**Background**

Electron-microscope laboratories must cover non-conducting specimens with a thin metal film. At high magnification the grain of an ordinary coat shows, so they need a benchtop magnetron sputter coater that works in cleaner vacuum. It is a premium instrument: clean, repeatable coats matter more than price. We expect to sell 150 a year.

**Goals**

- Lay 2 to 20 nm on six standard pin stubs (head 12.7 mm, pin 3.2 mm) in one load; 20 nm within 3 minutes.
- Reach 0.00005 mbar or better.
- Set the distance from target to stage anywhere from 25 to 35 mm, and tilt a specimen by up to 75 degrees.
- Keep specimens uncoated while the target cleans itself.
- Let the operator watch specimens and glow.
- Open with one hand to at least 100 degrees, stay open, and not slam if let go.
- Let coated chamber parts come out for cleaning with hand tools.

**Constraints**

- At most 500 mm wide, 470 mm deep and 560 mm high when shut; 30 kg without the rotary pump.
- Customers' target discs: 54 or 57 mm across, 0.1 to 1.5 mm thick.
- Customer's rotary pump, 35 to 50 l/min, on a 15 mm hose; argon and nitrogen at 0.7 bar in 4 mm tube.
- 230 V mains, convertible to 115 V. Room at 15 to 25 °C. No cooling water.
- IEC 61010-1. High voltage must be off before the lid's front edge has risen 20 mm. A chamber or a fast-turning part that fails must stay contained.
- The maker is a small scientific-instrument workshop. It cannot fund casting or plastics-moulding tools, and one fitter builds and tests each machine.

---

**What a fine-grained coat asks for**

1. **Pumping.** A rotary pump alone cannot reach 0.00005 mbar, so a 60 l/s turbo pump goes between it and the chamber. I estimate that the gap round the baffle passes 200 l/s and the side port 300. That leaves 1/(1/60 + 1/200 + 1/300) = 40 l/s at the stage. Working at 0.007 mbar then takes 0.007 × 40 = 0.28 mbar l/s, about 17 sccm of argon. A needle valve sets this flow, and a 0.05 mm restrictor under each argon valve limits it.

**Where the pump goes when the stage needs the axis**

2. **Pump on its side.** Upright under the chamber, its 70 mm inlet would take the axis, and the stage would need an offset drive inside the vacuum. Pointing forward it would stick out about 75 mm past the console's nose; pointing back it meets the hinge pillar. So it lies to the operator's right, over the console. The chamber stands 90 mm off the console's middle, which keeps the pump inside the console's side.

3. **Console underneath.** The stage and shutter motors hang about 126 mm below the chamber in any case. A console beside the chamber would leave that space empty and add width. One 175 mm high case takes motors, supplies, boards and valves.

4. **Load path.** An 8 mm sub-plate on four posts carries the chamber down to a folded 2 mm steel chassis. At 6 mm a seizing pump rotor would bring it near its yield; 8 mm cuts the bending stress to (6/8)² = 56%. The top cover carries nothing, so it slides off rearward with the chamber in place. The bottom cover holds the rear feet.

**A chamber to look into and wipe**

5. **Glass between collar and lid.** A metal chamber with a window shows only part of the glow. A borosilicate tube, 165 mm across, 125 high and 6 thick, shows it from the front and both sides, and lifts out for wiping. Air pressure gives it 0.1 × 82.5/6 = 1.4 MPa of hoop compression. Air also presses the lid on with π/4 × 165² × 0.1 = 2.1 kN, or 0.7 MPa on the moulded L gaskets, so no clamps are needed. A 3 mm polycarbonate guard wraps the glass from one side of the pillar to the other.

6. **Holding a seized rotor.** I estimate 260 N m if the turbo rotor stops in 2 ms. Four M8 screws press the pump's flange into the collar with 17 kN. At a friction of 0.2, on two faces at 45 mm radius, this holds 0.2 × 17 × 2 × 45 = about 310 N m. The clamp's corners sit in a square pocket, so the clamp cannot turn either. But at a friction of 0.15 the flange would slip at 0.15 × 17 × 2 × 45 = 230 N m, so a solid stop between pump body and collar must back the clamp, sized for the pump maker's own seizing torque. That torque, and where the pump's body may bear it, must first come from the maker. The model that follows doesn't have this stop, and must not be released without it.

**68 W behind a 0.1 mm foil**

7. **Magnetron.** A ring magnet of 289 mm² and a centre magnet of 254 mm² nearly balance, which keeps the plasma near the target. A threaded stainless ring holds the target on a copper cathode. Its 50 mm mouth covers the edge of a 54 mm disc even when the disc lies 1.6 mm to one side. An earthed shield 1.5 mm away stops the plasma from striking round the back.

8. **Cooling without water.** 150 mA at 450 V is 68 W. A finned sink straight on the cathode would be live and could not chill it. Instead, an alumina pad insulates a thermoelectric cooler that lifts about 25 W into an earthed sink with a fan. The other 43 W warm a head of about 310 J/K by 25 K in 3 minutes. The price is a pause: the next full run waits about 5 minutes.

**Turning things inside the vacuum**

9. **One feedthrough, used twice.** Stage and shutter each have a drive of the same kind: a 10 mm shaft, two bearings, lip seal, coupling and gear motor. A magnetic drive would avoid the rubbing seal but needs bearings in the vacuum.

10. **Shutter.** A sliding plate needs guides that would get coated, so a 51 mm disc swings about a pivot 42 mm off the axis. Its 66 degrees move it 2 × 42 × sin 33° = 46 mm; at 75 degrees it would touch the glass. Open, its edge is still 20 mm from the axis, over the outer 3 mm of the stub circle. All stubs pass under it alike as the stage turns.

11. **Stage.** The post slides on the shaft's spigot, and a flat on the spigot limits its travel. A clamped knuckle gives the tilt.

**A lid that sinks slowly and still seals**

12. **Dampers.** A gas strut can also push the shut lid off its gasket. Two one-way rotary dampers of 2 N m run free on opening and resist the lid's 3 N m or so on closing. At 120 degrees the lid leans on the pillar, past centre. It can rock 1 degree on its hinge block, and so lies flat on a glass that is 0.5 mm high or low.

13. **Interlock.** A lid switch opens at about 3.5 degrees, 5 at worst. The lid's front edge is 186.5 mm from the pivot, so it has risen 11 mm, or 16 at worst. Two comparators also hold the high voltage off unless the gauge reads vacuum.

**Making 150 a year**

- Chassis, panels, covers, pillar and hood: laser-cut sheet, folded except for the flat panels. The shapes keep to straight bends with reliefs.
- Collar, lid, cathode, shafts and ports: turned first, then milled or drilled, so the gasket faces of collar and lid are lathe faces.
- Side rails and bezels: aluminium extrusions. The dies are cheap, and the section gives the rails their grooves and the bezels a closed hollow that cannot be milled.
- Gaskets: a simple rubber mould. Heat sink: skived. Damper seat: broached.
- Inside the vacuum: bare aluminium, stainless steel, copper, glass, PTFE and rubber, with nickelled steel and magnets behind the target. Blind screw holes are vented.
- Bought: turbo pump, gauge, 24 V supply, high-voltage module, valves, restrictors, gear motors, fans, cooler, dampers, seals, bearings and connectors.

**Order of building**

1. Chassis, rails, corner posts, cheeks and bezels.
2. Supplies, boards and gas block; then the front and rear panels, partly wired on the bench.
3. Collar on the bench with seals, gas riser, gauge stub, deck, gauge, feedthroughs and motors; lower it into the console. The stub goes in before the deck, which covers most of its spanner flats.
4. Baffle, stage, shutter, port blank and pump.
5. Pillar, glass with its gaskets, guard.
6. Head built on the lid, then hinge, target and shield; lower it between the pillar's ears and set the lid switch.
7. Join the looms; fit pillar cover and hood. Test for leaks, fit covers, trims and feet, then test earth and insulation.

**Against the brief**

- Six stubs: met, in 15 mm pockets with 3.3 mm holes for the pins. Film of 2 to 20 nm, and 20 nm in 3 minutes: to be tested.
- 0.00005 mbar: to be tested; I expect about 0.00001.
- Target to stage 25 to 35 mm: met, 23 to 39. Tilt of 75 degrees: met, 90.
- No coat during target cleaning: the shut disc covers the 50 mm stage; to be tested for stray metal.
- View: met, through glass and clear guard, except behind the pillar. The gaskets leave 92 mm clear, from below the stage to above the shield's mouth.
- Lid: opens to 120 degrees and rests past centre, met. One-hand effort and slow closing: to be tested.
- Cleaning: met; glass lifts out, and shield, shutter and baffle unscrew.
- Size: met, 452 × 422.5 × 509 mm. Mass: met, 27 kg.
- Targets: both diameters and all thicknesses met. Thicknesses of 0.1 to 0.3 mm lie on the backing plate, and 0.9 to 1.5 take its place; the ring meets the cathode's chamfer at 0.875 mm and would leave a thinner disc loose. Those between lie on a second backing plate, 0.8 mm thick, which comes in the box. It is a plain 57 mm disc of aluminium sheet, and the model doesn't show it. On it they stack to between 0.3 + 0.8 = 1.1 and 0.9 + 0.8 = 1.7 mm, within the 0.9 to 1.8 mm that ring and shield take.
- Hose and gases: met, with a 15 mm backing tube and 4 mm push-in unions. Rotary pump: at 35 l/min it holds 0.28/(35/60) = 0.5 mbar behind the turbo pump, whose maker must confirm that this is low enough. 230 V: met, about 6 A through a 10 A inlet. 115 V takes the selector and a larger fuse, and the 230 V neon lamp will be dim, so a 115 V lamp must replace it: to be tested. No water: met. Heat in a 25 °C room: to be tested.
- High voltage off within 20 mm: 16 at worst by calculation, but only with the lid switch set to within about 0.2 mm; to be tested on each machine.
- IEC 61010-1 and containment of glass: to be tested. Burst rotor: not shown; the pump's maker must state that its housing holds the pieces. Seized rotor: missed, since the clamp alone holds at a friction of 0.2 but not at 0.15, and its stop is still to be designed. The sub-plate has 56% of the bending stress that 6 mm would give; to be tested.
- Price: not costed.
- Tools: met; the made parts need extrusion dies and a rubber mould, but no casting or plastics mould, since the plastic ones can be milled, turned or bent from stock. One fitter: the hours for building and testing are still to be worked out.

Weak spots that stay open: the tilt rides on the turning post, so it aims one face at the target but does not even out the coat across a tilted stage. The pause between long runs remains. The buyer must be asked about both.

design.py (build123d, millimetres) builds the pieces and their assembly, and ends with product, the parts list, where each made piece names the folder of its shop programs. Its other words: bodies: what moves as one, the first standing still; joins: how the copies of a body hold; joints: a tree, each at 0 in the pose drawn; holds_by: the pair that keeps a setting, or hand, or load; stops: copies that meet at the end of a range; followers: pushed along until they touch; order: each copy with the way it comes from, and how far; show: about six seconds of the product at work; in_place: wound, tied or threaded where it sits; yearly: how many are made in a year; spec: the ratings, loads, sizes and flows of such a product; drives: what moves each axis; tools: tool points with their payload; harnesses: wires and cables with their ends, holds and runs, cut to length. Part 1 of 7:

FILE: design.py
import math
from collections import namedtuple

from build123d import *


# The origin lies on the bench under the chamber's axis. The operator stands at -x.
UP, DOWN, REAR, FRONT, LEFT, RIGHT = (0, 0, 1), (0, 0, -1), (1, 0, 0), (-1, 0, 0), (0, 1, 0), (0, -1, 0)
ON, UNDER = (Align.CENTER, Align.CENTER, Align.MIN), (Align.CENTER, Align.CENTER, Align.MAX)
BOTH, HALVES = (1, -1), (Rot(0, 0, 0), Rot(0, 0, 180))
PITCH = {3: 0.5, 4: 0.7, 5: 0.8, 8: 1.25}
CLEAR, COUNTERBORE = {3: 3.4, 4: 4.5, 5: 5.5, 8: 8.5}, {3: 6, 4: 8}
PIN_SEAT = 2.98  # reamed, for a pressed dowel of 3
SQUEEZED, GROOVE_WIDTH = 0.75, 1.45  # depth and width of an O-ring's groove, in cords
EDGE = 0.5  # the usual chamfer of turned pieces
BLEED_D = 1.5  # lets the air out of a blind hole in the vacuum


def spot(x, y, z, way=UP):
    """A place whose z axis looks that way."""
    return Location(Plane((x, y, z), x_dir=LEFT if way[0] else REAR, z_dir=way))


def polar(radius, angle):
    return radius * math.cos(math.radians(angle)), radius * math.sin(math.radians(angle))


def circle_of(d, count, z, start=0, way=UP):
    return [spot(*polar(d / 2, start + 360 * k / count), z, way) for k in range(count)]


def corners(x, y, z=0, way=UP):
    return [spot(i * x / 2, j * y / 2, z, way) for i in BOTH for j in BOTH]


def out(places, by):
    """The same places, shifted along their own z."""
    return [place * Pos(0, 0, by) for place in places]


def behind(places, wall):
    """The same places on the far side of a wall, looking the other way."""
    return [place * Pos(0, 0, -wall) * Rot(180, 0, 0) for place in places]


# ---- Case. Its pieces are drawn about the middle of the covers' front edge.
CASE_W, CASE_D, CASE_H = 450, 350, 175
CASE_X, CASE_Y = -117.5, -90
FOOT_H = 10
CASE_Z, DECK_Z = FOOT_H + CASE_H / 2, FOOT_H + CASE_H
CASE = Pos(CASE_X, CASE_Y, CASE_Z)
SIDES = [CASE, CASE * Rot(180, 0, 0)]
COVER_T, COVER_R, COVER_RETURN = 1.5, 3.5, 11
TRIM_Y, TRIM_Z = CASE_W / 2 + 1, CASE_H / 2 + 1  # the grey parts stand 1 proud of the covers
TRIM_T, TRIM_CHAMFER = 5, 4
TRIM_IN = TRIM_Y - TRIM_T
RAIL_H, RAIL_D, RAIL_LIP, RAIL_WALL, RAIL_RECESS = 59, 15, 10, 2.5, 11
RAIL_PORT_Y, RAIL_PORT_Z = 217, 25.5
RAIL_SCREW_X = (40, 175, 310)
POST_D, POST_IN, POST_SEAM = 26, 212, 0.6
POST_LUG, LUG_Z, POST_GRIP, CHEEK_TAP = 3.5, 75, 10, 10
NOSE_D, NOSE_Z = 42, 72
PANEL_X, PANEL_T, PANEL_H, PANEL_HOLES = -12, 2.5, 128.5, 122.5  # 3U front panel, IEC 60297
PANEL_BACK, SILL_Z = PANEL_X + PANEL_T, 64.5
BEZEL_WEB = -POST_LUG - PANEL_BACK
AIR_SLOT_W, AIR_SLOT_Z, AIR_SLOTS = 6, 2 - NOSE_Z, GridLocations(0, 10, 1, 42).local_locations
AIR_WINDOW, AIR_WINDOWS = (40, 8), [spot(-POST_LUG, 48 * (k - 3.5), -73, REAR) for k in range(8)]
REAR_T, REAR_PAD = 2, 6
RAIL_L = CASE_D - REAR_T
RAIL_ENDS = [spot(x, RAIL_PORT_Y, j * RAIL_PORT_Z, way) for x, way in ((0, FRONT), (RAIL_L, REAR)) for j in BOTH]
RAIL_END_TAP, RAIL_SIDE_TAP, RAIL_SIDE_DRILL = 12, 7.5, 10.5
CHASSIS_T, CHASSIS_Y, FLOOR_Z = 2, TRIM_Y - RAIL_D, 20
RAIL_SCREWS = [spot(x, CHASSIS_Y - CHASSIS_T, j * RAIL_PORT_Z, RIGHT) for x in RAIL_SCREW_X for j in BOTH]
POST_SCREWS = [spot(-POST_GRIP, RAIL_PORT_Y, j * RAIL_PORT_Z, FRONT) for j in BOTH]
CHEEK_SCREWS = [spot(0, (POST_IN + TRIM_IN) / 2, j * 44, REAR) for j in BOTH]
BEZEL_SCREWS = [spot(0, (POST_IN + TRIM_IN) / 2, j * 68, REAR) for j in BOTH]
TRIM_SCREWS = [spot(CASE_D + REAR_PAD, RAIL_PORT_Y, j * RAIL_PORT_Z, REAR) for j in BOTH]
PANEL_SCREWS = [spot(PANEL_X, i * 190, j * PANEL_HOLES / 2, FRONT) for i in BOTH for j in BOTH]
PANEL_SPARES = [spot(PANEL_X, 0, j * PANEL_HOLES / 2, FRONT) for j in BOTH]
REAR_SCREWS = [spot(CASE_D, y, -65, REAR) for y in (-170, 0, 170)]
FRONT_FEET, FOOT_SEAT_D, FOOT_TAP = [spot(-4, i * 206, -CASE_H / 2) for i in BOTH], 21, 6.5
REAR_FEET = [spot(335, i * 203, -CASE_H / 2) for i in BOTH]

# ---- Front panel
DISPLAY_Y = -2.5
DISPLAY = spot(PANEL_X, DISPLAY_Y, 14.5, FRONT)
HOUSING_W, HOUSING_H, HOUSING_D, HOUSING_WALL = 219, 60, 18, 2.5
HOUSING_OFF, HOUSING_R, WINDOW_W, WINDOW_H = 5.5, 1.5, 153, 30
LCD_W, LCD_H, LCD_T, LCD_LIFT = 190, 54, 1.6, 3.5
LCD_HEADER, LCD_HEADER_SIZE, LCD_HEADER_H = spot(-78, 0, 0, DOWN), (8.9, 30.5), 9  # box header, 2 x 9 at 2.54, IEC 60603-13
LCD_SCREWS, HOUSING_SCREWS, HOUSING_TAP = corners(183, 47), corners(203, 40), 9
KEY_D, KEY_H, KEY_THREAD, KEY_PITCH, KEY_TRAVEL = 11, 4, 10, 25.4, 1.5
LENS_D, LENS_H, LENS_SEAT = 3, 0.6, 2
KEY_TABS = corners(5, 5, -21, DOWN)  # two of the contact, two of the lamp
KEYS = {**{name: spot(PANEL_X, DISPLAY_Y + j * 40, -21.5, FRONT) for name, j in (("start", -1), ("stop", 1))},
        **{name: spot(PANEL_X, -124, 16 + k * KEY_PITCH, FRONT) for name, k in (("down", -1), ("enter", 0), ("up", 1))}}

# ---- Rear panel
NEEDLE_VALVE = spot(CASE_D, 187, 54.5, REAR)
GAS_INLETS = [spot(CASE_D, y, -20, REAR) for y in (157, 187)]  # argon, nitrogen
MAINS_INLET = spot(CASE_D, -160, 20, REAR)
PUMP_SOCKET = spot(CASE_D, -105, 20, REAR)
NEON = spot(CASE_D, -105, 55, REAR)
SELECTOR, SELECTOR_KNOB, SELECTOR_TRAVEL, SELECTOR_D, SELECTOR_EAR = spot(RAIL_L, -66, 40, FRONT), 6, 5.5, 11, 1.5  # 230 or 115 V
SELECTOR_SCREWS, SELECTOR_TABS = [spot(0, j * 14.25, 0) for j in BOTH], [spot(i * 3.5, 0, SELECTOR_D + 5) for i in BOTH]
EARTH_STUD = spot(CASE_D, -135, -25, REAR)
COVER_BOND, BOND_TAB_W, BOND_TAB_H = spot(CASE_D, EARTH_STUD.position.Y, 74, REAR), 20, 21  # a tab of the top cover is screwed to the bare rear panel
CASE_FAN = spot(RAIL_L, -20, 40, FRONT) * Rot(0, 0, 180)
BULKHEAD_THREAD, SOCKET_W, SOCKET_H, NEON_D = 12, 32.5, 24.8, 10
SOCKET_PINS = ((-7, -2), (0, 2), (7, -2))  # IEC 60320
NEEDLE_PORTS, NEEDLE_SOCKET = [spot(0, 0, -REAR_T - 30, DOWN), spot(0, -9, -20, RIGHT)], 12
NEEDLE_SEAT, NEEDLE_ORIFICE, NEEDLE_STEM, NEEDLE_PITCH, NEEDLE_LIFT = -23, 1.5, 4, 0.5, 2.5
NEEDLE_L, NEEDLE_TAPER = 4, 1 / 500  # the lapped needle leaves a ring gap of 5 to 8 microns as it stands
NEEDLE_TURN = 360 * NEEDLE_LIFT / NEEDLE_PITCH
NEEDLE_THREAD, NEEDLE_RING, NEEDLE_GLAND = (10, -7.5), (NEEDLE_STEM, 1), Pos(0, 0, -10.5)

# ---- Units on the chassis floor
SUPPLY = Pos(85, -235, FLOOR_Z)
HV_MODULE, HV_L, HV_W, HV_H = Pos(105, -120, FLOOR_Z), 170, 100, 70
HV_SCREWS = corners(140, 70, way=DOWN)
# The SHV jack, the stud of the earthed pole and the interlock's socket look toward the pillar, where plugs and hand have room
HV_OUTPUT, HV_RETURN, HV_INTERLOCK = [spot(x, HV_W / 2, z, LEFT) for x, z in ((55, 52), (76, 46), (-15, 52))]
HV_CONTROL, HV_MAINS = spot(-HV_L / 2, -25, 56, FRONT), spot(HV_L / 2, -25, 27, REAR)
HV_JACK_L, HV_STUD_SEAT, HV_SOCKET_L, HV_MAINS_L, HV_SIGNAL_PITCH = 16, 6, 7, 10, 3.81
HV_DOUBLER = spot(HV_L / 2 - 7, -36, HV_H + 8)  # two terminals, which the selector joins for 115 V
RELAY, RELAY_BASE = Pos(172, -15, FLOOR_Z), 3
RELAY_SCREWS, RELAY_POSTS = [spot(i * 23.8, 0, RELAY_BASE) for i in BOTH], corners(44, 25.4, 21)
BOARD_T, BOARD_LIFT, BOARD_EDGE, BOARD_R = 1.6, 8, 5, 2
CONTROL_BOARD, CONTROL_SIZE = Pos(-66, -235, FLOOR_Z + BOARD_LIFT), (75, 110)
POWER_BOARD, POWER_SIZE = Pos(-50, -122, FLOOR_Z + BOARD_LIFT), (110, 100)
CONTROL_SCREWS = [spot(i * (CONTROL_SIZE[0] / 2 - BOARD_EDGE), j * (CONTROL_SIZE[1] / 2 - BOARD_EDGE), BOARD_T) for i in BOTH for j in (-1, 0, 1)]
POWER_SCREWS = [spot(i * (POWER_SIZE[0] / 2 - BOARD_EDGE), j * (POWER_SIZE[1] / 2 - BOARD_EDGE), BOARD_T) for i in (-1, 0, 1) for j in BOTH]
BOARD_SCREWS = [board * place for board, screws in ((CONTROL_BOARD, CONTROL_SCREWS), (POWER_BOARD, POWER_SCREWS)) for place in screws]
VALVE_NAMES = "flush valve", "bleed valve", "vent valve"
# The boards' headers: reference, x, y, angle of the row, family and ways. No plug fits another header within its reach
POWER_PLUGS = {"24 V": ("J1", 47, -30, 90, "MSTB", 2), "link": ("J2", -25, -42, 0, "IDC", 16), "cooler": ("J3", 40, 42, 90, "MSTB", 2),
               "case fan": ("J4", 30, 42, 90, "XH", 3), "motors": ("J5", 18.5, 42, 180, "XH", 4), "thermistor": ("J6", 7, 42, 90, "PH", 2),
               "head fan": ("J7", -8, 42, 90, "PH", 3), "pump relay": ("J8", -15.5, 42, 90, "XH", 2), "valves": ("J9", -30.5, 42, 0, "XH", 6)}
CONTROL_PLUGS = {"link": ("J1", -9, 47, 0, "IDC", 16), "display": ("J3", -29, 25, -90, "IDC", 18), "keys": ("J4", -31, -25, 90, "XH", 12),
                 "gauge": ("J5", 30, 38, 90, "XH", 3), "turbo": ("J6", 30, 26, 90, "PH", 3), "high voltage": ("J7", 30, 12, 90, "XH", 4)}
BOARDS = {"Power board": (POWER_BOARD, POWER_PLUGS), "Control board": (CONTROL_BOARD, CONTROL_PLUGS)}
MANIFOLD, MANIFOLD_W, MANIFOLD_L, MANIFOLD_H = Pos(75, 84, FLOOR_Z), 30, 56, 25
VALVE_PITCH, VALVE_BASE, VALVE_BORE, VALVE_RING, VALVE_SEAT, VALVE_LIFT = 17, 10, 2, (3, 1), 4, 1
VALVE_IN, FEED_Z, GALLERY_Z, FITTING_TAP = 6.5, 8, 17, 6
VALVES = [Pos(0, k * VALVE_PITCH, MANIFOLD_H) for k in (-1, 0, 1)]
VALVE_PORTS = [Pos(VALVE_IN, 0), Pos(0, 0)]
VALVE_SCREWS = [spot(i * 11.5, 0, VALVE_BASE) for i in BOTH]
JET_D, JET_L, JET_SEAT, ARGON_JET, VENT_JET = 2.5, 5, 5.5, 0.05, 0.4  # a restrictor is pressed in under each valve's inlet
JETS, JET_PILOT = [valve * VALVE_PORTS[0] for valve in VALVES], (JET_D - 0.1, JET_SEAT + 0.5)
MANIFOLD_FEEDS = [spot(MANIFOLD_W / 2, k * VALVE_PITCH, FEED_Z, REAR) for k in (-1, 0, 1)]
MANIFOLD_BRANCH = spot(-MANIFOLD_W / 2, -VALVE_PITCH, FEED_Z, FRONT)  # argon on to the needle valve
MANIFOLD_OUTLET = spot(0, -MANIFOLD_L / 2, GALLERY_Z, RIGHT)
MANIFOLD_PORTS = [*MANIFOLD_FEEDS, MANIFOLD_BRANCH, MANIFOLD_OUTLET]
MANIFOLD_SCREWS = [spot(i * 8, i * VALVE_PITCH / 2, 0, DOWN) for i in BOTH]
MANIFOLD_BORES = {"feeds": (MANIFOLD_FEEDS, MANIFOLD_W / 2 - VALVE_IN + 2), "branch": ([MANIFOLD_BRANCH], MANIFOLD_W / 2 + VALVE_IN),
                  "gallery": ([MANIFOLD_OUTLET], MANIFOLD_L / 2 + VALVE_PITCH + 2)}  # M5 ports, and how deep they are drilled
MANIFOLD_DROPS = [([valve * port for valve in VALVES], MANIFOLD_H - z) for port, z in zip(VALVE_PORTS, (FEED_Z, GALLERY_Z))]
MANIFOLD_THREADS = {"valves": ([valve * place for valve in VALVES for place in out(VALVE_SCREWS, -VALVE_BASE)], 3, 7), "chassis": (MANIFOLD_SCREWS, 4, 7.5)}
FITTING_H = 16.5

# ---- Deck
DECK_PLATE_X, DECK_PLATE_W, DECK_PLATE_T = (-116.5, 165.5), 154, 1.5
SUB_PLATE_X, SUB_PLATE_W, SUB_PLATE_T = (-105, 150), 140, 8  # at 6 a seized rotor would bring it near its yield
DECK_HOLE, LOOM_HOLE, LOOM_BORE, LOOM_X, LOOM_Y = 124, 20, 16, 105, 24  # the grommets pass the head's two plugs
LOOMS = [Pos(LOOM_X, j * LOOM_Y) for j in (1, 0, -1)]  # high voltage and earth; the head's cooling and the interlock; turbo drive
DECK_POST_D, DECK_POST_L, DECK_POST_TAP = 16, DECK_Z - SUB_PLATE_T - FLOOR_Z, 14
DECK_POSTS, POST_COUNTERSINK = [(x, j * 55) for x in (-92, 135) for j in BOTH], 11.2

# ---- Chamber. Places on the collar are counted from the middle of its underside.
COLLAR_D, COLLAR_BORE, COLLAR_H = 170, 110, 115
COLLAR_FLOOR = 15
COLLAR_Z = DECK_Z + DECK_PLATE_T
COLLAR = Pos(0, 0, COLLAR_Z)
COLLAR_SCREWS = circle_of(150, 4, 0, 45, DOWN)
PORT_Z, PORT_SEAT, PORT_FLAT_H, PORT_BORE = 56, 59, 94, 70
ISO63_D, ISO63_T = 95, 12  # ISO-K63 flange
# Each corner of the pump's clamp is a claw: its lip lies on the flange's rim and its heel in the collar, and it rocks there to suit a flange 0.3 high or low.
# Of each screw's 11 kN (18 N m), 4.3 reach the flange. At a friction of 0.2 the 17 kN hold 310 N m, and a rotor that seizes in 2 ms gives 260.
# At 0.15 they hold only 230, so a solid stop must back the clamp. It is still to be designed, and the model must not be released without it.
CLAW_GAP = 0.5  # under the clamp, everywhere but at its heels
PORT_FLAT = PORT_SEAT + ISO63_T - CLAW_GAP
PUMP_PORT = spot(0, -PORT_SEAT, PORT_Z, RIGHT)
PUMP_POCKET, PUMP_RING = ISO63_D + 0.4, (78, 3.5)  # the O-ring by its bore and cord
PUMP_HOLES = circle_of(110, 4, 0, 45)  # M8, as for the wall claws of ISO-K63
PUMP_SCREWS = [PUMP_PORT * place for place in out(PUMP_HOLES, ISO63_T)]
PUMP_CLAMP_W, PUMP_CLAMP_R, PUMP_CLAMP_BORE = 92, 2.5, 75
PUMP_CLAMP_T, PUMP_CLAMP_SPLIT = 4, 1  # its thickness, and the gap between its two halves
CLAW_H, CLAW_FROM, CLAW_BORE, HEEL_R = 8, 24, ISO63_D + 1, 59  # under the plate; its heel begins so far from the axis
CLAW_SEAT, CLAW_POCKET, CLAW_POCKET_R = PUMP_PORT * Pos(0, 0, ISO63_T - CLAW_H), PUMP_CLAMP_W + 0.6, 3.2  # its walls key the clamp against turning
SPARE_PORT, SPARE_BORE, BLANK_D, BLANK_T = spot(0, 75, PORT_Z, LEFT), 40, 80, 14
BLANK_RING, BLANK_SCREWS = (46, 2.5), circle_of(66, 4, 0, 45)
BLANK_GRIP, BLANK_POCKET = 9, BLANK_D + 1
GLASS_D, GLASS_H, GLASS_WALL = 165, 125, 6
GASKET_T, GASKET_H, GASKET_BORE = 2.5, 19, 143
GASKET_GRIP = 161.6  # the skirt is moulded 2% under the glass, and stretched on
GLASS_Z = COLLAR_Z + COLLAR_H + GASKET_T
BAFFLE_D, BAFFLE_T, BAFFLE_LIFT = 141, 1.5, 10
BAFFLE_SPACER = 11, 3.2  # the four reach the baffle's rim, and keep the lower gasket centred
BAFFLE_SCREWS = circle_of(130, 4, 0, 45)
BAFFLE = COLLAR * Pos(0, 0, COLLAR_H + BAFFLE_LIFT)
RISER_Y, RISER_D, RISER_BORE, RISER_MOUTH = -42, 8, 4, 6
RISER_L = COLLAR_H + BAFFLE_LIFT + BAFFLE_T + 1 - COLLAR_FLOOR
RISER_BODY, RISER_END, RISER_FLATS = 10, -8, (RISER_L - 11, RISER_L - 4)
PORT_PITCH, RELIEF_W, RELIEF_DEPTH = 1, 2, 0.8  # fine threads in the collar's floor, and their reliefs
GAS_PORT = spot(0, RISER_Y, 0, DOWN)
GAUGE_PORT, STUB_THREAD, STUB_L, STUB_RING = spot(-12, 44, 0, DOWN), 12, 36, (15, 2)
STUB_END, STUB_BORE, STUB_COLLAR, STUB_SPANNER, STUB_FLATS = -12, 7, 24, 19, (3, 12)
KF_D, KF_RIM, KF_RECESS, KF_RECESS_D, KF_NECK, KF_WEB, KF_SLOPE = 30, 3, 17.2, 2.5, 20, 3.9, math.tan(math.radians(15))  # KF16, ISO 2861
CLAMP_D, CLAMP_W, CLAMP_BOLT_X, CLAMP_LUG = 42, 15, 25, 7
GAUGE_JOINT = COLLAR * GAUGE_PORT * Pos(0, 0, STUB_L + KF_WEB / 2) * Rot(0, 0, 180)
GAUGE_L, GAUGE_JACK = 79, (11.9, 8.3, 14)  # an RJ45 jack, IEC 60603-7, lies flush in its end
GUARD_R, GUARD_T, GUARD_Z, GUARD_H, GUARD_END = 93, 3, 292, 127, 114.5
GUARD_WASHER_D, GUARD_WASHER_T, GUARD_HOLE = 12, 1.6, 4

# ---- Stage and shutter drives, counted from the collar's underside
SHUTTER_X, SHUTTER_SWING = 42, 66
DRIVES = [Rot(0, 0, -90), Pos(SHUTTER_X, 0, 0) * Rot(0, 0, 90)]  # stage, shutter
SHAFT_D, SHAFT_END, SHAFT_SHOULDER = 10, -40, 122.5
SPIGOT_D, SPIGOT_L, SPIGOT_FLAT = 7, 25, 2.5  # so thick that it bears a knock of 50 N on the stage
SEAL_D, SEAL_DEPTH, SEAL_MOUTH, PILOT_H = 22, 9, 22.8, 2
SHAFT_HOLE, SOCKET_CORE = SHAFT_D + 1, SPIGOT_D - 0.2
SOCKET_REAMED, SOCKET_BLEED, SOCKET_DRILLED = SPIGOT_L + 0.5, SPIGOT_L + 1.5, SPIGOT_L + 3
BEARING_D, BEARING_W = 19, 5  # 6800
HOUSING_L, HOUSING_FLANGE, HOUSING_FLANGE_D, HOUSING_BORE = 25, 5, 38, 17
BEARING_Z, CIRCLIP_Z = (-BEARING_W, -HOUSING_L), (0, -HOUSING_L - 1)
DRIVE_SCREWS = circle_of(32, 3, 0, 30, DOWN)
COUPLING_D, COUPLING_Z, COUPLING_L, COUPLING_DISC, COUPLING_THREAD = 25, -54, 26, 4, 5  # Oldham, which lets the motor stand 1 off the shaft
SHAFT_FLAT, SHAFT_SET_Z, MOTOR_SET_Z = 4.5, -34, -48
COUPLING_SCREWS = [spot(0, COUPLING_D / 2, z - COUPLING_Z, LEFT) for z in (SHAFT_SET_Z, MOTOR_SET_Z)]
MOTOR_POST_L, MOTOR_PLATE_T = 60, 3
MOTOR_Z = -MOTOR_POST_L - MOTOR_PLATE_T
MOTOR_POSTS = [spot(x, y, 0, DOWN) for x, y in ((SHUTTER_X / 2, 25), (SHUTTER_X / 2, -25), (-32, 0))]
# The shutter needs 0.1 N m. Its bridge holds the motor to 0.14 of its rated 0.25 A, which is 0.55 N m at most, and it runs the last 10 degrees at a quarter of its speed.
STOP_R, STOP_D, STOP_L = 22, 8, 20  # the shutter's stop pins, which take 25 N
STOP_LEAD = math.degrees(math.asin((STOP_D + COUPLING_THREAD) / 2 / STOP_R))
STOP_PINS = [DRIVES[1] * Pos(*polar(STOP_R, angle)) for angle in (90 - STOP_LEAD, 90 + SHUTTER_SWING + STOP_LEAD)]

# ---- Stage and shutter
STAGE_D, STAGE_T, STAGE_Z = 50, 11, 360
POCKET_D, POCKET_DEPTH, POCKET_R, POCKETS = 15, 2.5, 1, circle_of(34, 6, STAGE_T)
PIN_HOLE, PIN_MOUTH = 3.3, 6.5  # for pin stubs of 12.7 with a 3.2 pin
STAGE_POST_D, STAGE_POST_Z, STAGE_SET_Z = 13, 312, 318
STAGE_DROP, STAGE_LIFT = 3, 13  # at the lowest, the set screw's axis lies 2 over the baffle
TILT_Z, LAP_R, LAP_T, TILT_HOLE = 348.5, 6, 5, 4.3
TILT_UP, SEAT_UP, SEAT_D, SEAT_T, STUD_L = TILT_Z - STAGE_POST_Z, STAGE_Z - TILT_Z, 16, 3, STAGE_T - 1.5
COUPLING_FLAT, HEIGHT_FLAT = (SHAFT_END, SHAFT_SET_Z + 4), [STAGE_SET_Z - COLLAR_Z + up for up in (-STAGE_DROP - 1.5, STAGE_LIFT + 1.5)]
BLADE_D, BLADE_ARM, BLADE_T, BLADE_Z = 51, 20, 0.8, 398
HUB_D, HUB_H, LOCK_Z, LOCK_D = 20, 13, 321, 13
SHOULDER_Z = COLLAR_Z + SHAFT_SHOULDER
BLADE_TURN = Rot(0, 0, 180 - SHUTTER_SWING)
BLADE = Pos(SHUTTER_X, 0, BLADE_Z) * BLADE_TURN
BLADE_CIRCLE, BLADE_SLOT = 12, 30  # the blade is aimed in two curved slots of so many degrees
BLADE_SCREWS = circle_of(BLADE_CIRCLE, 2, 0)
HUB_THREADS, HUB_TAP = [BLADE_TURN * place for place in out(BLADE_SCREWS, BLADE_Z - SHOULDER_Z)], 6.5

# ---- Turbo pump, along z from its inlet face, with y upward
TURBO = COLLAR * PUMP_PORT
TURBO_D, TURBO_NECK, TURBO_CONE, TURBO_SPLIT, TURBO_L = 91, 73, (52, 64), 121, 173
TURBO_PORT_Z, OUTLET_SEAT, OUTLET_X = 130, 43, 61
TURBO_VENT, TURBO_PURGE = spot(0, TURBO_D / 2 - 2, 75, LEFT), Rot(0, 0, 30) * spot(TURBO_D / 2, 0, TURBO_PORT_Z, REAR)
VENT_BOSS, VENT_THREAD, VENT_WAY, VENT_RING, PURGE_THREAD, PLUG_IN = 8, 8, 2, (9, 1), 5, 4
OUTLET_COLLAR_D, OUTLET_COLLAR_L = 28, 9
TURBO_CAP_D, TURBO_CAP_Z, TURBO_END = 67, TURBO_L - 4, TURBO_L + 2
# Four bladed stages and a drag stage. The rotor runs between ring magnets at the inlet and a ball bearing that a wick oils
TURBO_BORE, SPIDER_Z, SPIDER_T, SPIDER_POST = TURBO_D - 5, TURBO_CONE[1] + 1, 3.5, 8
SPLIT_RING, OUTLET_SEAT_D = (TURBO_BORE, 1), 16
ROTOR_Z, ROTOR_HUB, ROTOR_D, TIP_GAP = 70, 40, 80, 0.6
ROW_PITCH, ROW_ANGLES, BLADES, BLADE_CHORD, STATOR_RIM = 8, (35, 35, 20, 20), 24, 5, 1
ROTOR_ROWS = [ROTOR_Z + 2 + k * ROW_PITCH for k in range(len(ROW_ANGLES))]
STATOR_HALVES = [Pos(0, 0, z + ROW_PITCH / 2) * half for z in ROTOR_ROWS for half in HALVES]
DRAG_D, DRAG_Z, DRAG_GAP, DRAG_GROOVES, DRAG_TWIST = 69, 105, 0.5, 6, 60
FIXED_RING, RUNNING_RING, RINGS_H = (14, SPIDER_POST), (21, 15), 9
SPINDLE_D, SPINDLE_Z, JOURNAL_D, JOURNAL_Z, RACE_D, RACE_W = 10, 88, 6, 156, 19, 6  # 626
STACK_D, STACK_BORE, STACK_YOKE, STACK_Z, STACK_L, TEETH, TOOTH_W = 38, 16, 32, 128, 20, 6, 4
WICK_D, WICK_Z, OIL_CONE_L, CAP_RING = 30, JOURNAL_Z + RACE_W, 6, (34, 2)
DRIVE_BOX_X, DRIVE_BOX_Y, DRIVE_BOX_Z, DRIVE_SEAM = (-13, 60), (61, 92), (118, 159), 82
BACKING_JOINT = TURBO * spot(OUTLET_X + KF_WEB / 2, 0, TURBO_PORT_Z, FRONT) * Rot(0, 0, -90)
BACKING_D, BACKING_BORE, BACKING_L = 15, 11, 60
LEAD_D, TIE = 6, Location(Plane((96, -213, 291), x_dir=(2, 0, 1), z_dir=(1, -2, -2)))
STRANDS = [TIE * place for place in circle_of(LEAD_D / math.cos(math.pi / 6), 3, 0)]  # of the drive's lead, in the tie
TIE_BORE = 12.6  # pulled 0.3 tight on the three strands

# ---- Lid and sputter head. Places are counted from the middle of the lid's underside.
LID_D, LID_T, LID_OPEN = 175, 15, 120
LID_Z = GLASS_Z + GLASS_H + GASKET_T
LID = Pos(0, 0, LID_Z)
SHIELD_D, SHIELD_H, SHIELD_WALL, SHIELD_MOUTH, SHIELD_FLANGE_D, SHIELD_FLANGE_T = 66, 28, 1, 56, 100, 3
SHIELD_CIRCLE, KEYHOLE_D, KEYHOLE_TURN, DARK_SPACE = 88, 6.5, 10, 1.5
SHIELD_SCREWS = circle_of(SHIELD_CIRCLE, 4, 0, 0, DOWN)
RING_D, RING_H, RING_LIP, RING_MOUTH = SHIELD_D - 2 * (SHIELD_WALL + DARK_SPACE), 12, 1, 50  # the lip covers a target of 54 wherever it lies
RING_Z = SHIELD_WALL + DARK_SPACE - SHIELD_H
TARGET_D, TARGET_T, BACKING_T = 57, 0.1, 1.5  # a target of 0.9 to 1.5 takes the backing plate's place; for those between 0.3 and 0.9 a plate of 0.8 comes in the box
TARGET_Z = RING_Z + RING_LIP
CATHODE_D, CATHODE_PITCH, CATHODE_THREAD_L = 58, 0.75, 10.5  # M58 x 0.75, whose core lets the target pass
CATHODE_Z, STEM_D = TARGET_Z + TARGET_T + BACKING_T, 30
RING_RELIEF, RING_PIN = (2, 5), 2
RING_HOLES = [spot(i * RING_D / 2, 0, sum(RING_RELIEF) / 2, (i, 0, 0)) for i in BOTH]
CATHODE_BLEED = spot(0, CATHODE_D / 2 - RELIEF_DEPTH, CATHODE_THREAD_L + RELIEF_W / 2, LEFT)
INSULATOR_D, INSULATOR_T, SLEEVE_D, HEAD_RING = CATHODE_D + 8, 4, 38, (44, 2)
CATHODE_H, STEM_TOP = -INSULATOR_T - CATHODE_Z, LID_T + INSULATOR_T
# A balanced magnetron: the poles have 289 and 254 mm2. The field along the track, at radius 16, is 50 mT, and its lines close on the head as far down as the stage.
MAGNET_D, MAGNET_BORE, CORE_D, MAGNET_H, YOKE_T = 48, 44, 18, 4, 3
MAGNET_SET_BACK, SPACER_BORE = 6.2, 12  # from the cathode's face to the poles
POCKET_H = MAGNET_SET_BACK + MAGNET_H + YOKE_T
YOKE_Z = CATHODE_Z + POCKET_H - YOKE_T
YOKE_SCREWS, YOKE_GRIP = circle_of(24, 2, 0, 0, DOWN), 6.7
COLD_PLATE_T, COLD_GRIP, COLD_SCREWS = 8, 3.5, circle_of(20, 4, 0, 45)
HV_TERMINAL, TERMINAL_TAP = spot(CATHODE_D / 2 - 1, 0, COLD_PLATE_T / 2, REAR), 6.5
COLD_TURN = Rot(0, 0, 60)  # aims the high-voltage lead at the hinge
COLD_PLATE, LUG_T, LUG_MOUTH = LID * Pos(0, 0, STEM_TOP) * COLD_TURN, 0.8, spot(14, 0, 2.1, REAR)
# Two pins in the cold plate's rim lie in slots of the cooler frame, and hold the cathode against the retaining ring's spanner: 140 N each at 10 N m
LOCK_PIN_D, LOCK_PIN_L, LOCK_PIN_SEAT, LOCK_PIN_IN, LOCK_SLOT_W, LOCK_SLOT_H = 4, 16, 3.98, 8, 4.2, 11
LOCK_PINS = [spot(0, j * CATHODE_D / 2, COLD_PLATE_T / 2, (0, j, 0)) for j in BOTH]
PAD_D, PAD_T, COOLER_W, COOLER_T = INSULATOR_D, 1, 40, 4
PAD_Z = STEM_TOP + COLD_PLATE_T
SINK_Z = PAD_Z + PAD_T + COOLER_T
SINK_W, SINK_BASE, FIN_H, FIN_T, FIN_PITCH, FINS = 76, 6, 33, 0.8, 4, 14  # skived; 0.7 K/W or less in the duct
SINK_SCREWS, LAND_Y = corners(64, 64), 33.5
SINK_SENSORS, DUCT_SCREWS = [[spot(x, -j * LAND_Y, SINK_BASE) for j in BOTH] for x in (-24, 20)]  # on the lands beside the fins
# Three disc springs under each sink screw, pressed 0.36 in all, hold the cooler with 1.2 kN (0.7 MPa) while the insulator swells or creeps.
SINK_DISC_D, SINK_DISC_T, SINK_DISC_H = 8, 0.5, 0.58  # a free disc is 0.7 high
SENSOR_L, SENSOR_H, SENSOR_Y = 15, 3.5, 25  # the thermistor and the cathode's cut-out are bonded on the pad, over the cold plate
SENSOR_LEADS = [spot(SENSOR_L / 2, j * 0.7, 2.4, REAR) for j in BOTH]
CUT_OUT_TAB, CUT_OUT_PINS = 1.3, [spot(18, j * 2.5, 2.5, REAR) for j in BOTH]  # TO-220
PROTECTOR_X, PROTECTOR_W, PROTECTOR_H = (3.5, 19.5), 8, 4.5  # the case of the cut-out that carries the cooler's current
PROTECTOR_LEADS = [spot(PROTECTOR_X[1], j, 2.5, REAR) for j in BOTH]
FRAME_H, FRAME_SKIRT, FRAME_BORE, FRAME_RELIEF = SINK_Z - LID_T - 0.3, PAD_Z - LID_T, INSULATOR_D + 1, 4  # lower than the cooler, which takes the clamping
FRAME_HOLLOW, COOLER_WINDOW, SENSOR_WINDOW = FRAME_SKIRT + PAD_T + 0.2, COOLER_W + 0.3, (SENSOR_L + 5, 2 * SENSOR_Y + 12)
LOCK_SLOT_ENDS = [(COLD_TURN * place).position for place in out(LOCK_PINS, LOCK_PIN_L - LOCK_PIN_IN)]
HV_WAY, HV_WAY_W = COLD_TURN * Pos(HV_TERMINAL.position.X + 2, 0), 8
COOLER_LEAD_Y, COOLER_WAY_W, COOLER_WAY_H = 14, 4, 2.5
LEAD_WAYS = [j * y for j in BOTH for y in (COOLER_LEAD_Y, SENSOR_Y)]
BRACKET_T, BRACKET_X, BRACKET_W, BRACKET_H, HEAD_FAN_Z = 1.5, -52, 57, 58, 31.5
BRACKET_SCREWS = [spot(-74, j * 32, 0) for j in BOTH]
HEAD_FAN = spot(BRACKET_X - BRACKET_T, 0, HEAD_FAN_Z, FRONT) * Rot(0, 0, -90)
# The duct takes all the fan's air through the fins. A foam dam round it, behind the last of the hood's slots, parts the intake from the warm air
LAND_Z = SINK_Z - LID_T + SINK_BASE
DUCT_T, DUCT_W, DUCT_TOP, DUCT_GAP, DUCT_FOOT = 0.8, 54, LAND_Z + FIN_H + 0.5, 0.3, 12  # width and top are inside
DAM_X, DAM_T, DAM_FOOT, DAM_SQUEEZE, DAM_WAY = 5, 6, 4, 1.3, (5.5, 8)  # the hood's tabs slide under its feet
LID_EARTH, LID_RETURN = [spot(47, j * 33, 0) for j in BOTH]  # the protective earth, and the return of the high voltage
LID_SCREEN = spot(73, 32, 0)  # earths the screen of the high-voltage lead
LID_BONDS = [LID_EARTH, LID_RETURN, LID_SCREEN]
# As the lid opens, the pillar cover's lip comes down behind the heat sink to 14 over the lid. A tie anchor keeps the leads under it
ANCHOR_REACH, LID_ANCHOR = 11, spot(50, -4, 0) * HALVES[1]
LID_ANCHOR_SCREW = LID_ANCHOR * Pos(0, ANCHOR_REACH)

# ---- Hinge and hood, counted from the middle of the lid's top
LID_TOP = LID * Pos(0, 0, LID_T)
HV_LUG = COLD_PLATE * HV_TERMINAL * Rot(0, 0, 180)
CUT_OUT, PROTECTOR = [LID * place for place in out(SINK_SENSORS, SINK_Z)]
THERMISTOR, CATHODE_CUT_OUT = [LID * Pos(0, j * SENSOR_Y, PAD_Z + PAD_T) for j in BOTH]
PIVOT_X, PIVOT_UP = 99, 5.5
PIVOT_Z = LID_Z + LID_T + PIVOT_UP
BLOCK_X, BLOCK_NOSE, BLOCK_W, BLOCK_H, KNUCKLE_R = 56, PIVOT_X + 16.5, 54, 18.5, 9
# The lid turns on two rotary dampers, which run free as it opens. Let go, its 3 N m sink in about 3 s, and at rest its whole weight lies on the gasket.
# Open, it rests on its stop, past centre. The hinge block turns from -1 to 121 degrees and the vanes could from -15 to 135, so they never end the lid's travel.
DAMPER_D, DAMPER_L, DAMPER_FLATS, DAMPER_Y, DAMPER_TRAVEL = 15, 22, 13, 31, 150  # the flats of its seat take the case's 2 N m, with 300 N each
DAMPER_SHAFT, DAMPER_TANG, DAMPER_TIP, DAMPER_IN, DAMPER_TAP = 10, 6, 1.7, 18, 9
DAMPERS = [spot(PIVOT_X, j * DAMPER_Y, PIVOT_Z, (0, j, 0)) for j in BOTH]
DAMPER_SCREWS = [spot(PIVOT_X, j * 18, BLOCK_H) for j in BOTH]  # the dampers slide inward to pass the pillar's ears, and these, done up lightly, keep them from sliding back
PIVOT_PLATE_D, PIVOT_PLATE_W, PIVOT_PLATE_L, PIVOT_PLATE_T, PIVOT_PLATE_ANGLE = 16, 9, 18.5, 2, 60  # holds a damper's shaft against turning
PIVOT_PLATE_SCREW = spot(PIVOT_PLATE_L, 0, PIVOT_PLATE_T)
# Two shoulder screws with disc springs (75 N each) draw the lid against a crest under the hinge block. It rocks there under its own weight,
# and so lies flat on a glass that is 0.5 high or low; the springs give 0.7 more as the air presses it on.
CREST_X, ROCK = 70, 1  # degrees each way
FLOAT_D, FLOAT_L, FLOAT_SHIM, DISC_D, DISC_T, DISC_H, DISCS = 6, 10, 0.5, 12.5, 0.35, 0.7, 3  # a free disc is 0.8 high
FLOAT_THREAD, FLOAT_NECK = 8, 1.6

BLOCK_GRIP = FLOAT_L - FLOAT_SHIM - DISCS * DISC_H
BLOCK_HOLE, BLOCK_WELL, CHANNEL_W, CHANNEL_Z = FLOAT_D + 0.2, 15, 16, 3
BLOCK_SCREWS = [spot(CREST_X, j * 17.5, 0) for j in BOTH]
# The head's leads cross the hinge in two bundles, each gripped by a P-clip in the block's channel and another in the pillar
HV_BORE, LEAD_BORE, CLIP_T, CLIP_W, CLIP_REACH, CLIP_X, CLIP_Y, CLIP_TAP = 5.5, 5, 1.2, 10, 8.5, 84, 12.5, 8
CLIPS = [Pos(CLIP_X, j * CLIP_Y, BLOCK_H) * half for j, half in zip(BOTH, HALVES)]
STRIKER, STRIKER_IN = polar(14, 20), 12  # the pin that works the lid switch, from the pivot, and the depth of its seat
STRIKER_SEAT = spot(PIVOT_X + STRIKER[0], -BLOCK_W / 2, PIVOT_UP + STRIKER[1], RIGHT)
HOOD_W, HOOD_H = 95, 62.5
HOOD_T, HOOD_R = 2, 1  # so thick that the ears bear a hand's 30 N
HOOD_BEND = HOOD_R + HOOD_T
HOOD_NOSE, HOOD_BROW, HOOD_ROOF_END, HOOD_END, HOOD_EAR = -114.5, -86.5, 88, 146, 36
HOOD_FLANGE, HOOD_FLANGE_X, HOOD_TAB, HOOD_TAB_X = 13, (-110.5, -81), 8, (18.5, 28)
VENT_L, VENT_W, VENT_X, VENT_PITCH, VENTS = 20, 3, -43, (28, 6), (3, 12)
HOOD_SCREWS = [spot(-90, j * 38.5, -HOOD_T, DOWN) for j in BOTH]
# The hood slides on from the front, and its tabs go under the lips of two keepers
KEEPERS = [Pos(HOOD_TAB_X[1] + 1, j * 41.5) for j in BOTH]
KEEPER_L, KEEPER_W, KEEPER_H, KEEPER_LIP, KEEPER_GAP, KEEPER_LEAD = 14, 6.5, 6, 9, HOOD_T + 0.2, 1.5
KEEPER_SCREWS = [spot(KEEPER_L / 2 + i * 3.5, 0, KEEPER_H) for i in BOTH]

# ---- Pillar, at its true heights
PILLAR_X, PILLAR_BACK, PILLAR_W, PILLAR_T = 91, 143.5, 80, 1.5
PILLAR_FRONT_Z, PILLAR_EAVES, PILLAR_RIDGE, SKIRT_Z, SKIRT_X = 444.5, 478, 490, 226, 76
PILLAR_IN = PILLAR_W / 2 - PILLAR_T
SPACER_SEAT, SPACER_SEAT_D, PILLAR_RETURN = 81, 10, 13.5
PILLAR_SCREWS = [spot(PILLAR_X + PILLAR_T, j * 22, z, REAR) for z in (275, 222, 295.5) for j in BOTH]  # near the side walls, which carry the open lid
COVER_SCREWS = [spot(PILLAR_BACK + PILLAR_T, j * 31, z, REAR) for z in (217, 344, 471) for j in BOTH]
GUARD_SCREWS = [spot(103.5, j * PILLAR_W / 2, z, (0, j, 0)) for j in BOTH for z in (407, 328)]
PIVOT_SCREWS = [spot(PIVOT_X, j * PILLAR_W / 2, PIVOT_Z, (0, j, 0)) for j in BOTH]
PIVOT_WASHER_T = 1.2
PIVOT_D, PIVOT_THREAD = 5, 7  # the pivot screws seat on the dampers' shafts, and their shoulders lie in reamed holes of the ears, with 0.03 of play
PIVOT_L = PIVOT_WASHER_T + PILLAR_T + PIVOT_PLATE_T - DAMPER_TIP
PIVOT_PLATES = [place * Rot(0, 0, -j * PIVOT_PLATE_ANGLE) for j, place in zip(BOTH, out(PIVOT_SCREWS, -PILLAR_T - PIVOT_PLATE_T))]
SWITCH_X, SWITCH_Z, SWITCH_T = 127.7, 433.3, 10.3
SWITCH = Location(Plane((SWITCH_X, SWITCH_T - PILLAR_IN, SWITCH_Z), x_dir=UP, z_dir=RIGHT))
SWITCH_SCREWS = [spot(i * 11.1, -i * 5.15, SWITCH_T + PILLAR_T) for i in BOTH]  # V3 microswitch
# The striker lifts the lever's foot nearly squarely, which moves the plunger 0.19 a degree of the hinge. The switch is set in its slots to half of its 1 of overtravel.
# The block's rocking and the pivots' play take or add 0.24 at most. It has opened when the hinge has turned 3.5 degrees (5 at worst), and the lid's front stands 11 up.
PLUNGER_TRIP, OVERTRAVEL = 9.35, 0.5
LEVER_PIVOT, LEVER_T, LEVER_BEND, LEVER_FOOT, LEVER_SWING, PLUNGER_ARM, PLUNGER_D, SWITCH_SLOT = (-10, 9.5), 0.6, 75, 9.3, 5.3, 14, 3, 5
SWITCH_BLADES, SWITCH_BLADE = [spot(14, y, SWITCH_T / 2, REAR) for y in (4.5, -1.5)], (0.5, 4.8)  # common and normally open
CLIP_STUDS = [spot(PILLAR_X + PILLAR_T, 0, z, REAR) for z in (256, 300)]
PILLAR_CLIPS = [spot(PILLAR_X + PILLAR_T + CLIP_T, 0, place.position.Z, FRONT) * Rot(0, 0, j * 90) for j, place in zip(BOTH, CLIP_STUDS)]
HV_CLIPS, LEAD_CLIPS = [[LID_TOP * upper, lower] for upper, lower in zip(CLIPS, PILLAR_CLIPS)]
DSUB = spot(119.5, -PILLAR_W / 2, 264, RIGHT)
DSUB_SCREWS, DSUB_SHELL, DSUB_BACK = [spot(0, j * 16.65, 0) for j in BOTH], (8, 24.6), (10.7, 27.5)  # D-sub 15, IEC 60807

# ---- Earthing. The inlet's earth lead has its own nut on the rear stud, the bonds lie over it, and a toothed washer bites under each nut.
NUT_H, TOOTHED_T, EARTH_OUT = 3.2, 0.9, 10
NUT_STEP = TOOTHED_T + NUT_H
STUD_OUTSIDE, PANEL_STUD = CASE * EARTH_STUD, CASE * spot(PANEL_BACK, 60, 14.5, REAR)
CHASSIS_STUD, FRONT_STUD, DECK_STUD = CHASSIS_STUDS = [Pos(x, y, FLOOR_Z) for x, y in ((205, -100), (-98, 5), (150, 30))]
STUD_INSIDE, PILLAR_EARTH = behind([STUD_OUTSIDE], REAR_T)[0], PILLAR_SCREWS[0]
BONDS = [*[LID_TOP * place for place in LID_BONDS], CASE * COVER_BOND * Pos(0, 0, COVER_T)]
EARTH_LUGS = {name: stud * Pos(0, 0, z + k * LUG_T) * Rot(0, 0, angle) for stud, z, lugs in (
    (STUD_INSIDE, NUT_STEP, {"inlet": -135}), (STUD_INSIDE, 2 * NUT_STEP + LUG_T, {"socket": -60, "supply": 170, "chassis": 30}),
    (CHASSIS_STUD, NUT_STEP, {"rear panel": -112, "module": -76}), (PILLAR_EARTH, TOOTHED_T, {"collar": -90}),
    (FRONT_STUD, NUT_STEP, {"front": -90}), (DECK_STUD, NUT_STEP, {"pillar": 150, "lid": 195}), (PANEL_STUD, NUT_STEP, {"front panel": -90}),
    (BONDS[0], TOOTHED_T, {"head": -90}), (BONDS[1], TOOTHED_T, {"return": 105}), (BONDS[2], TOOTHED_T, {"screen": 180})) for k, (name, angle) in enumerate(lugs.items())}
EARTH_WASHERS = [stud * Pos(0, 0, k * NUT_STEP + lugs * LUG_T) for stud, under in (
    (STUD_OUTSIDE, (0, 0)), (STUD_INSIDE, (0, 1, 4)), (CHASSIS_STUD, (0, 2)), (FRONT_STUD, (0, 1)), (DECK_STUD, (0, 2)), (PANEL_STUD, (0, 1))) for k, lugs in enumerate(under)]

# ---- Tie points, with x along the wires
# Bridges are cut in the chassis floor. The mains loom's anchors are bolted to the rear panel; only low-voltage leads hang on adhesive mounts.
ALONG_Y = Rot(0, 0, 90)
BRIDGE_W, BRIDGE_SLOT = 8, (7, 3)  # wider than any bundle on it, which so lies clear of the cut edges
MOUNT_BASE, MOUNT_T, MOUNT_BOSS, MOUNT_H, MOUNT_EYE = 19, 1.5, 8, 4.5, (4, 1.5)
MAINS_X, MAINS_Z, MAINS_DROP_Y, LOADS_Y, VALVE_TRUNK_X, VALVE_TRUNK_Y, LOW_VOLTS_Z, SIGNAL_Z, KEYS_Z = 213, 164, -171, -20, -72, 88, 62, 54, 54
BRIDGES = {name: Pos(x, y, FLOOR_Z) * Rot(0, 0, angle) for name, (x, y, angle) in {
    "aisle 1": (MAINS_X, -125, 90), "aisle 2": (MAINS_X, -62, 90), "link": (202, -165, 90),
    "loads 1": (-40, -46, 90), "loads 2": (-18, LOADS_Y, 0), "loads 3": (36, LOADS_Y, 0), "loads 4": (72, LOADS_Y, 0), "loads 5": (108, LOADS_Y, 0),
    "turbo 1": (68, -42, 0), "gauge 1": (7, 7, 115), "argon bleed": (150, 84, 0),
    "valves 1": (VALVE_TRUNK_X, -35, 90), "valves 2": (VALVE_TRUNK_X, 50, 90), "valves 3": (-40, VALVE_TRUNK_Y, 0), "valves 4": (25, VALVE_TRUNK_Y, 0)}.items()}
REAR_ANCHORS = {name: spot(CASE_X + RAIL_L, y, z, FRONT) * Rot(0, 0, angle) for name, (y, z, angle) in {
    "rear 1": (-285, 85, -90), "rear 2": (-258, MAINS_Z, 0), "rear 3": (-200, MAINS_Z, 180), "rear 4": (MAINS_DROP_Y, 88, -90)}.items()}
ANCHORS, ANCHOR_STUDS = {**REAR_ANCHORS, "lid": LID_TOP * LID_ANCHOR}, [place * Pos(0, ANCHOR_REACH) for place in REAR_ANCHORS.values()]
MOUNTS = {
    **{f"side {k}": ("HV module", HV_MODULE * spot(x, -HV_W / 2, LOW_VOLTS_Z - FLOOR_Z, RIGHT)) for k, x in enumerate((20, -55), 1)},
    **{f"end {k}": ("HV module", HV_MODULE * spot(-HV_L / 2, y, SIGNAL_Z - FLOOR_Z, FRONT)) for k, y in enumerate((-20, 30), 1)},
    **{f"top {k}": ("HV module", HV_MODULE * Pos(i * 74, 10, HV_H)) for k, i in enumerate(BOTH, 1)},
    **{f"panel {k}": ("Front panel", spot(CASE_X + PANEL_BACK, y, KEYS_Z, REAR)) for k, y in enumerate((-245, -160, -80), 1)},
    "pillar side": ("Pillar", spot(LOOM_X, -PILLAR_IN, 210, LEFT) * ALONG_Y),
    **{f"pillar {k}": ("Pillar", spot(PILLAR_X + PILLAR_T, y, z, REAR) * ALONG_Y) for k, (y, z) in enumerate(((-4, 208), (-LOOM_Y, 318), (-LOOM_Y, 390)), 1)},
    "argon": ("Chassis", spot(75, CASE_Y + CHASSIS_Y - CHASSIS_T, 108, RIGHT) * Rot(0, 0, 30)), "gas": ("HV module", HV_MODULE * spot(-65, HV_W / 2, 57, LEFT)),
}

# ---- Blind threads of the chamber, as places, size and depth
COLLAR_THREADS = {
    "pump": (out(PUMP_SCREWS, -CLAW_H), 8, 15), "blank": ([SPARE_PORT * place for place in BLANK_SCREWS], 4, 8.5),
    "pillar": ([COLLAR.inverse() * place for place in out(PILLAR_SCREWS, SPACER_SEAT - PILLAR_X - PILLAR_T)], 4, 11),
    "baffle": (out(BAFFLE_SCREWS, COLLAR_H), 3, 9.5), "deck": (COLLAR_SCREWS, 5, 12),
    "drives": ([drive * place for drive in DRIVES for place in DRIVE_SCREWS], 3, 8), "motors": (MOTOR_POSTS, 4, 9),
}
LID_THREADS = {"shield": (SHIELD_SCREWS, 3, 6), "sink": (out(SINK_SCREWS, LID_T), 3, 8), "earth": (out(LID_BONDS, LID_T), 4, 8),
               "keepers": (out([keeper * place for keeper in KEEPERS for place in KEEPER_SCREWS], LID_T - KEEPER_H), 3, 8), "anchor": (out([LID_ANCHOR_SCREW], LID_T), 3, 8),
               "bracket": (out(BRACKET_SCREWS, LID_T), 4, 8), "hinge": (out(BLOCK_SCREWS, LID_T), 5, FLOAT_THREAD + 1.5)}
CATHODE_THREADS = {"cold plate": ([COLD_TURN * place for place in out(COLD_SCREWS, STEM_TOP - CATHODE_Z)], 4, 10), "yoke": (out(YOKE_SCREWS, -POCKET_H), 3, 7.5)}


# ---- Features that many pieces share

def slab(x, y, z, mode=Mode.ADD):
    """A block between two values on each axis."""
    with Locations((sum(x) / 2, sum(y) / 2, sum(z) / 2)):
        Box(*(abs(b - a) for a, b in (x, y, z)), mode=mode)


def span(width):
    return -width / 2, width / 2


def boss(places, d, height):
    with Locations(*places):
        Cylinder(d / 2, height, align=ON)


def drill(places, d, depth):
    with Locations(*places):
        Cylinder(d / 2, depth, align=UNDER, mode=Mode.SUBTRACT)


def tap(places, d, depth):
    """Blind threads, drilled three pitches deeper."""
    drill(places, d, depth)
    drill(places, d - PITCH[d], depth + 3 * PITCH[d])


def countersink(places, mouth, bore, angle=90):
    with Locations(*places):
        Cone(bore / 2, mouth / 2, (mouth - bore) / 2 / math.tan(math.radians(angle / 2)), align=UNDER, mode=Mode.SUBTRACT)


def outline(points, plane=Plane.XY):
    """A polygon of (u, v), or (u, v, radius) where the corner is round."""
    with BuildSketch(plane) as sketch:
        area = sum(a[0] * b[1] - a[1] * b[0] for a, b in zip(points, [*points[1:], points[0]]))
        Polygon(*[p[:2] for p in points[::1 if area > 0 else -1]], align=None)
        for u, v, radius in (p for p in points if len(p) == 3):
            fillet(sketch.vertices().sort_by_distance((u, v, 0))[0], radius)
    return sketch.sketch


def turn(points, mode=Mode.ADD):
    """Revolves an outline of (radius, z) about z."""
    revolve(outline(points, Plane.XZ), axis=Axis.Z, mode=mode)


def along_x(points, x, mode=Mode.ADD):
    """Extrudes an outline of (y, z) between two values of x."""
    extrude(outline(points, Plane.YZ.offset(x[0])), x[1] - x[0], dir=REAR, mode=mode)


def along_y(points, y, mode=Mode.ADD):
    """Extrudes an outline of (x, z) between two values of y."""
    extrude(outline(points, Plane.XZ.offset(-y[0])), y[1] - y[0], dir=LEFT, mode=mode)


def along_z(points, z, mode=Mode.ADD):
    """Extrudes an outline of (x, y) between two values of z."""
    extrude(outline(points, Plane.XY.offset(z[0])), z[1] - z[0], dir=UP, mode=mode)


def oblong(u, v, radius):
    return [(u[0], v[0], radius), (u[1], v[0], radius), (u[1], v[1], radius), (u[0], v[1], radius)]


def hexagon(across_flats):
    return [polar(across_flats / math.sqrt(3), 60 * k) for k in range(6)]


def folded(path, t):
    """The section of a sheet that lies to the left of a path. Bends have one thickness of inside radius, or a point's third value."""
    points = [Vector(*p[:2]) for p in path]
    normals = [Vector(a.Y - b.Y, b.X - a.X).normalized() for a, b in zip(points, points[1:])]
    near, far = [], []
    for given, point, a, b in zip(path, points, [normals[0], *normals], [*normals, normals[-1]]):
        across = point + (a + b) * (t / (1 + a.dot(b)))
        inside, bend = given[2] if len(given) == 3 else t, a.cross(b).Z
        near.append((point.X, point.Y, inside + t * (bend > 0)) if a is not b else (point.X, point.Y))
        far.append((across.X, across.Y, inside + t * (bend < 0)) if a is not b else (across.X, across.Y))
    return near + far[::-1]


def ring_groove(place, ring):
    """The groove of a face seal, which squeezes its O-ring by a quarter when the faces meet."""
    bore, cord = ring
    with BuildSketch(Plane(place)) as groove:
        Circle(bore / 2 + GROOVE_WIDTH * cord)
        Circle(bore / 2, mode=Mode.SUBTRACT)
    extrude(groove.sketch, -SQUEEZED * cord, mode=Mode.SUBTRACT)


def in_groove(ring):
    return Pos(0, 0, (0.5 - SQUEEZED) * ring[1])


def kf_flange(z, way):
    """The outline of a KF16 flange with its face at z and its neck that way, from the recess round to the neck."""
    back = KF_RIM + KF_SLOPE * (KF_D - KF_NECK) / 2
    return [(KF_RECESS / 2, z + way * KF_RECESS_D), (KF_RECESS / 2, z), (KF_D / 2, z), (KF_D / 2, z + way * KF_RIM), (KF_NECK / 2, z + way * back)]
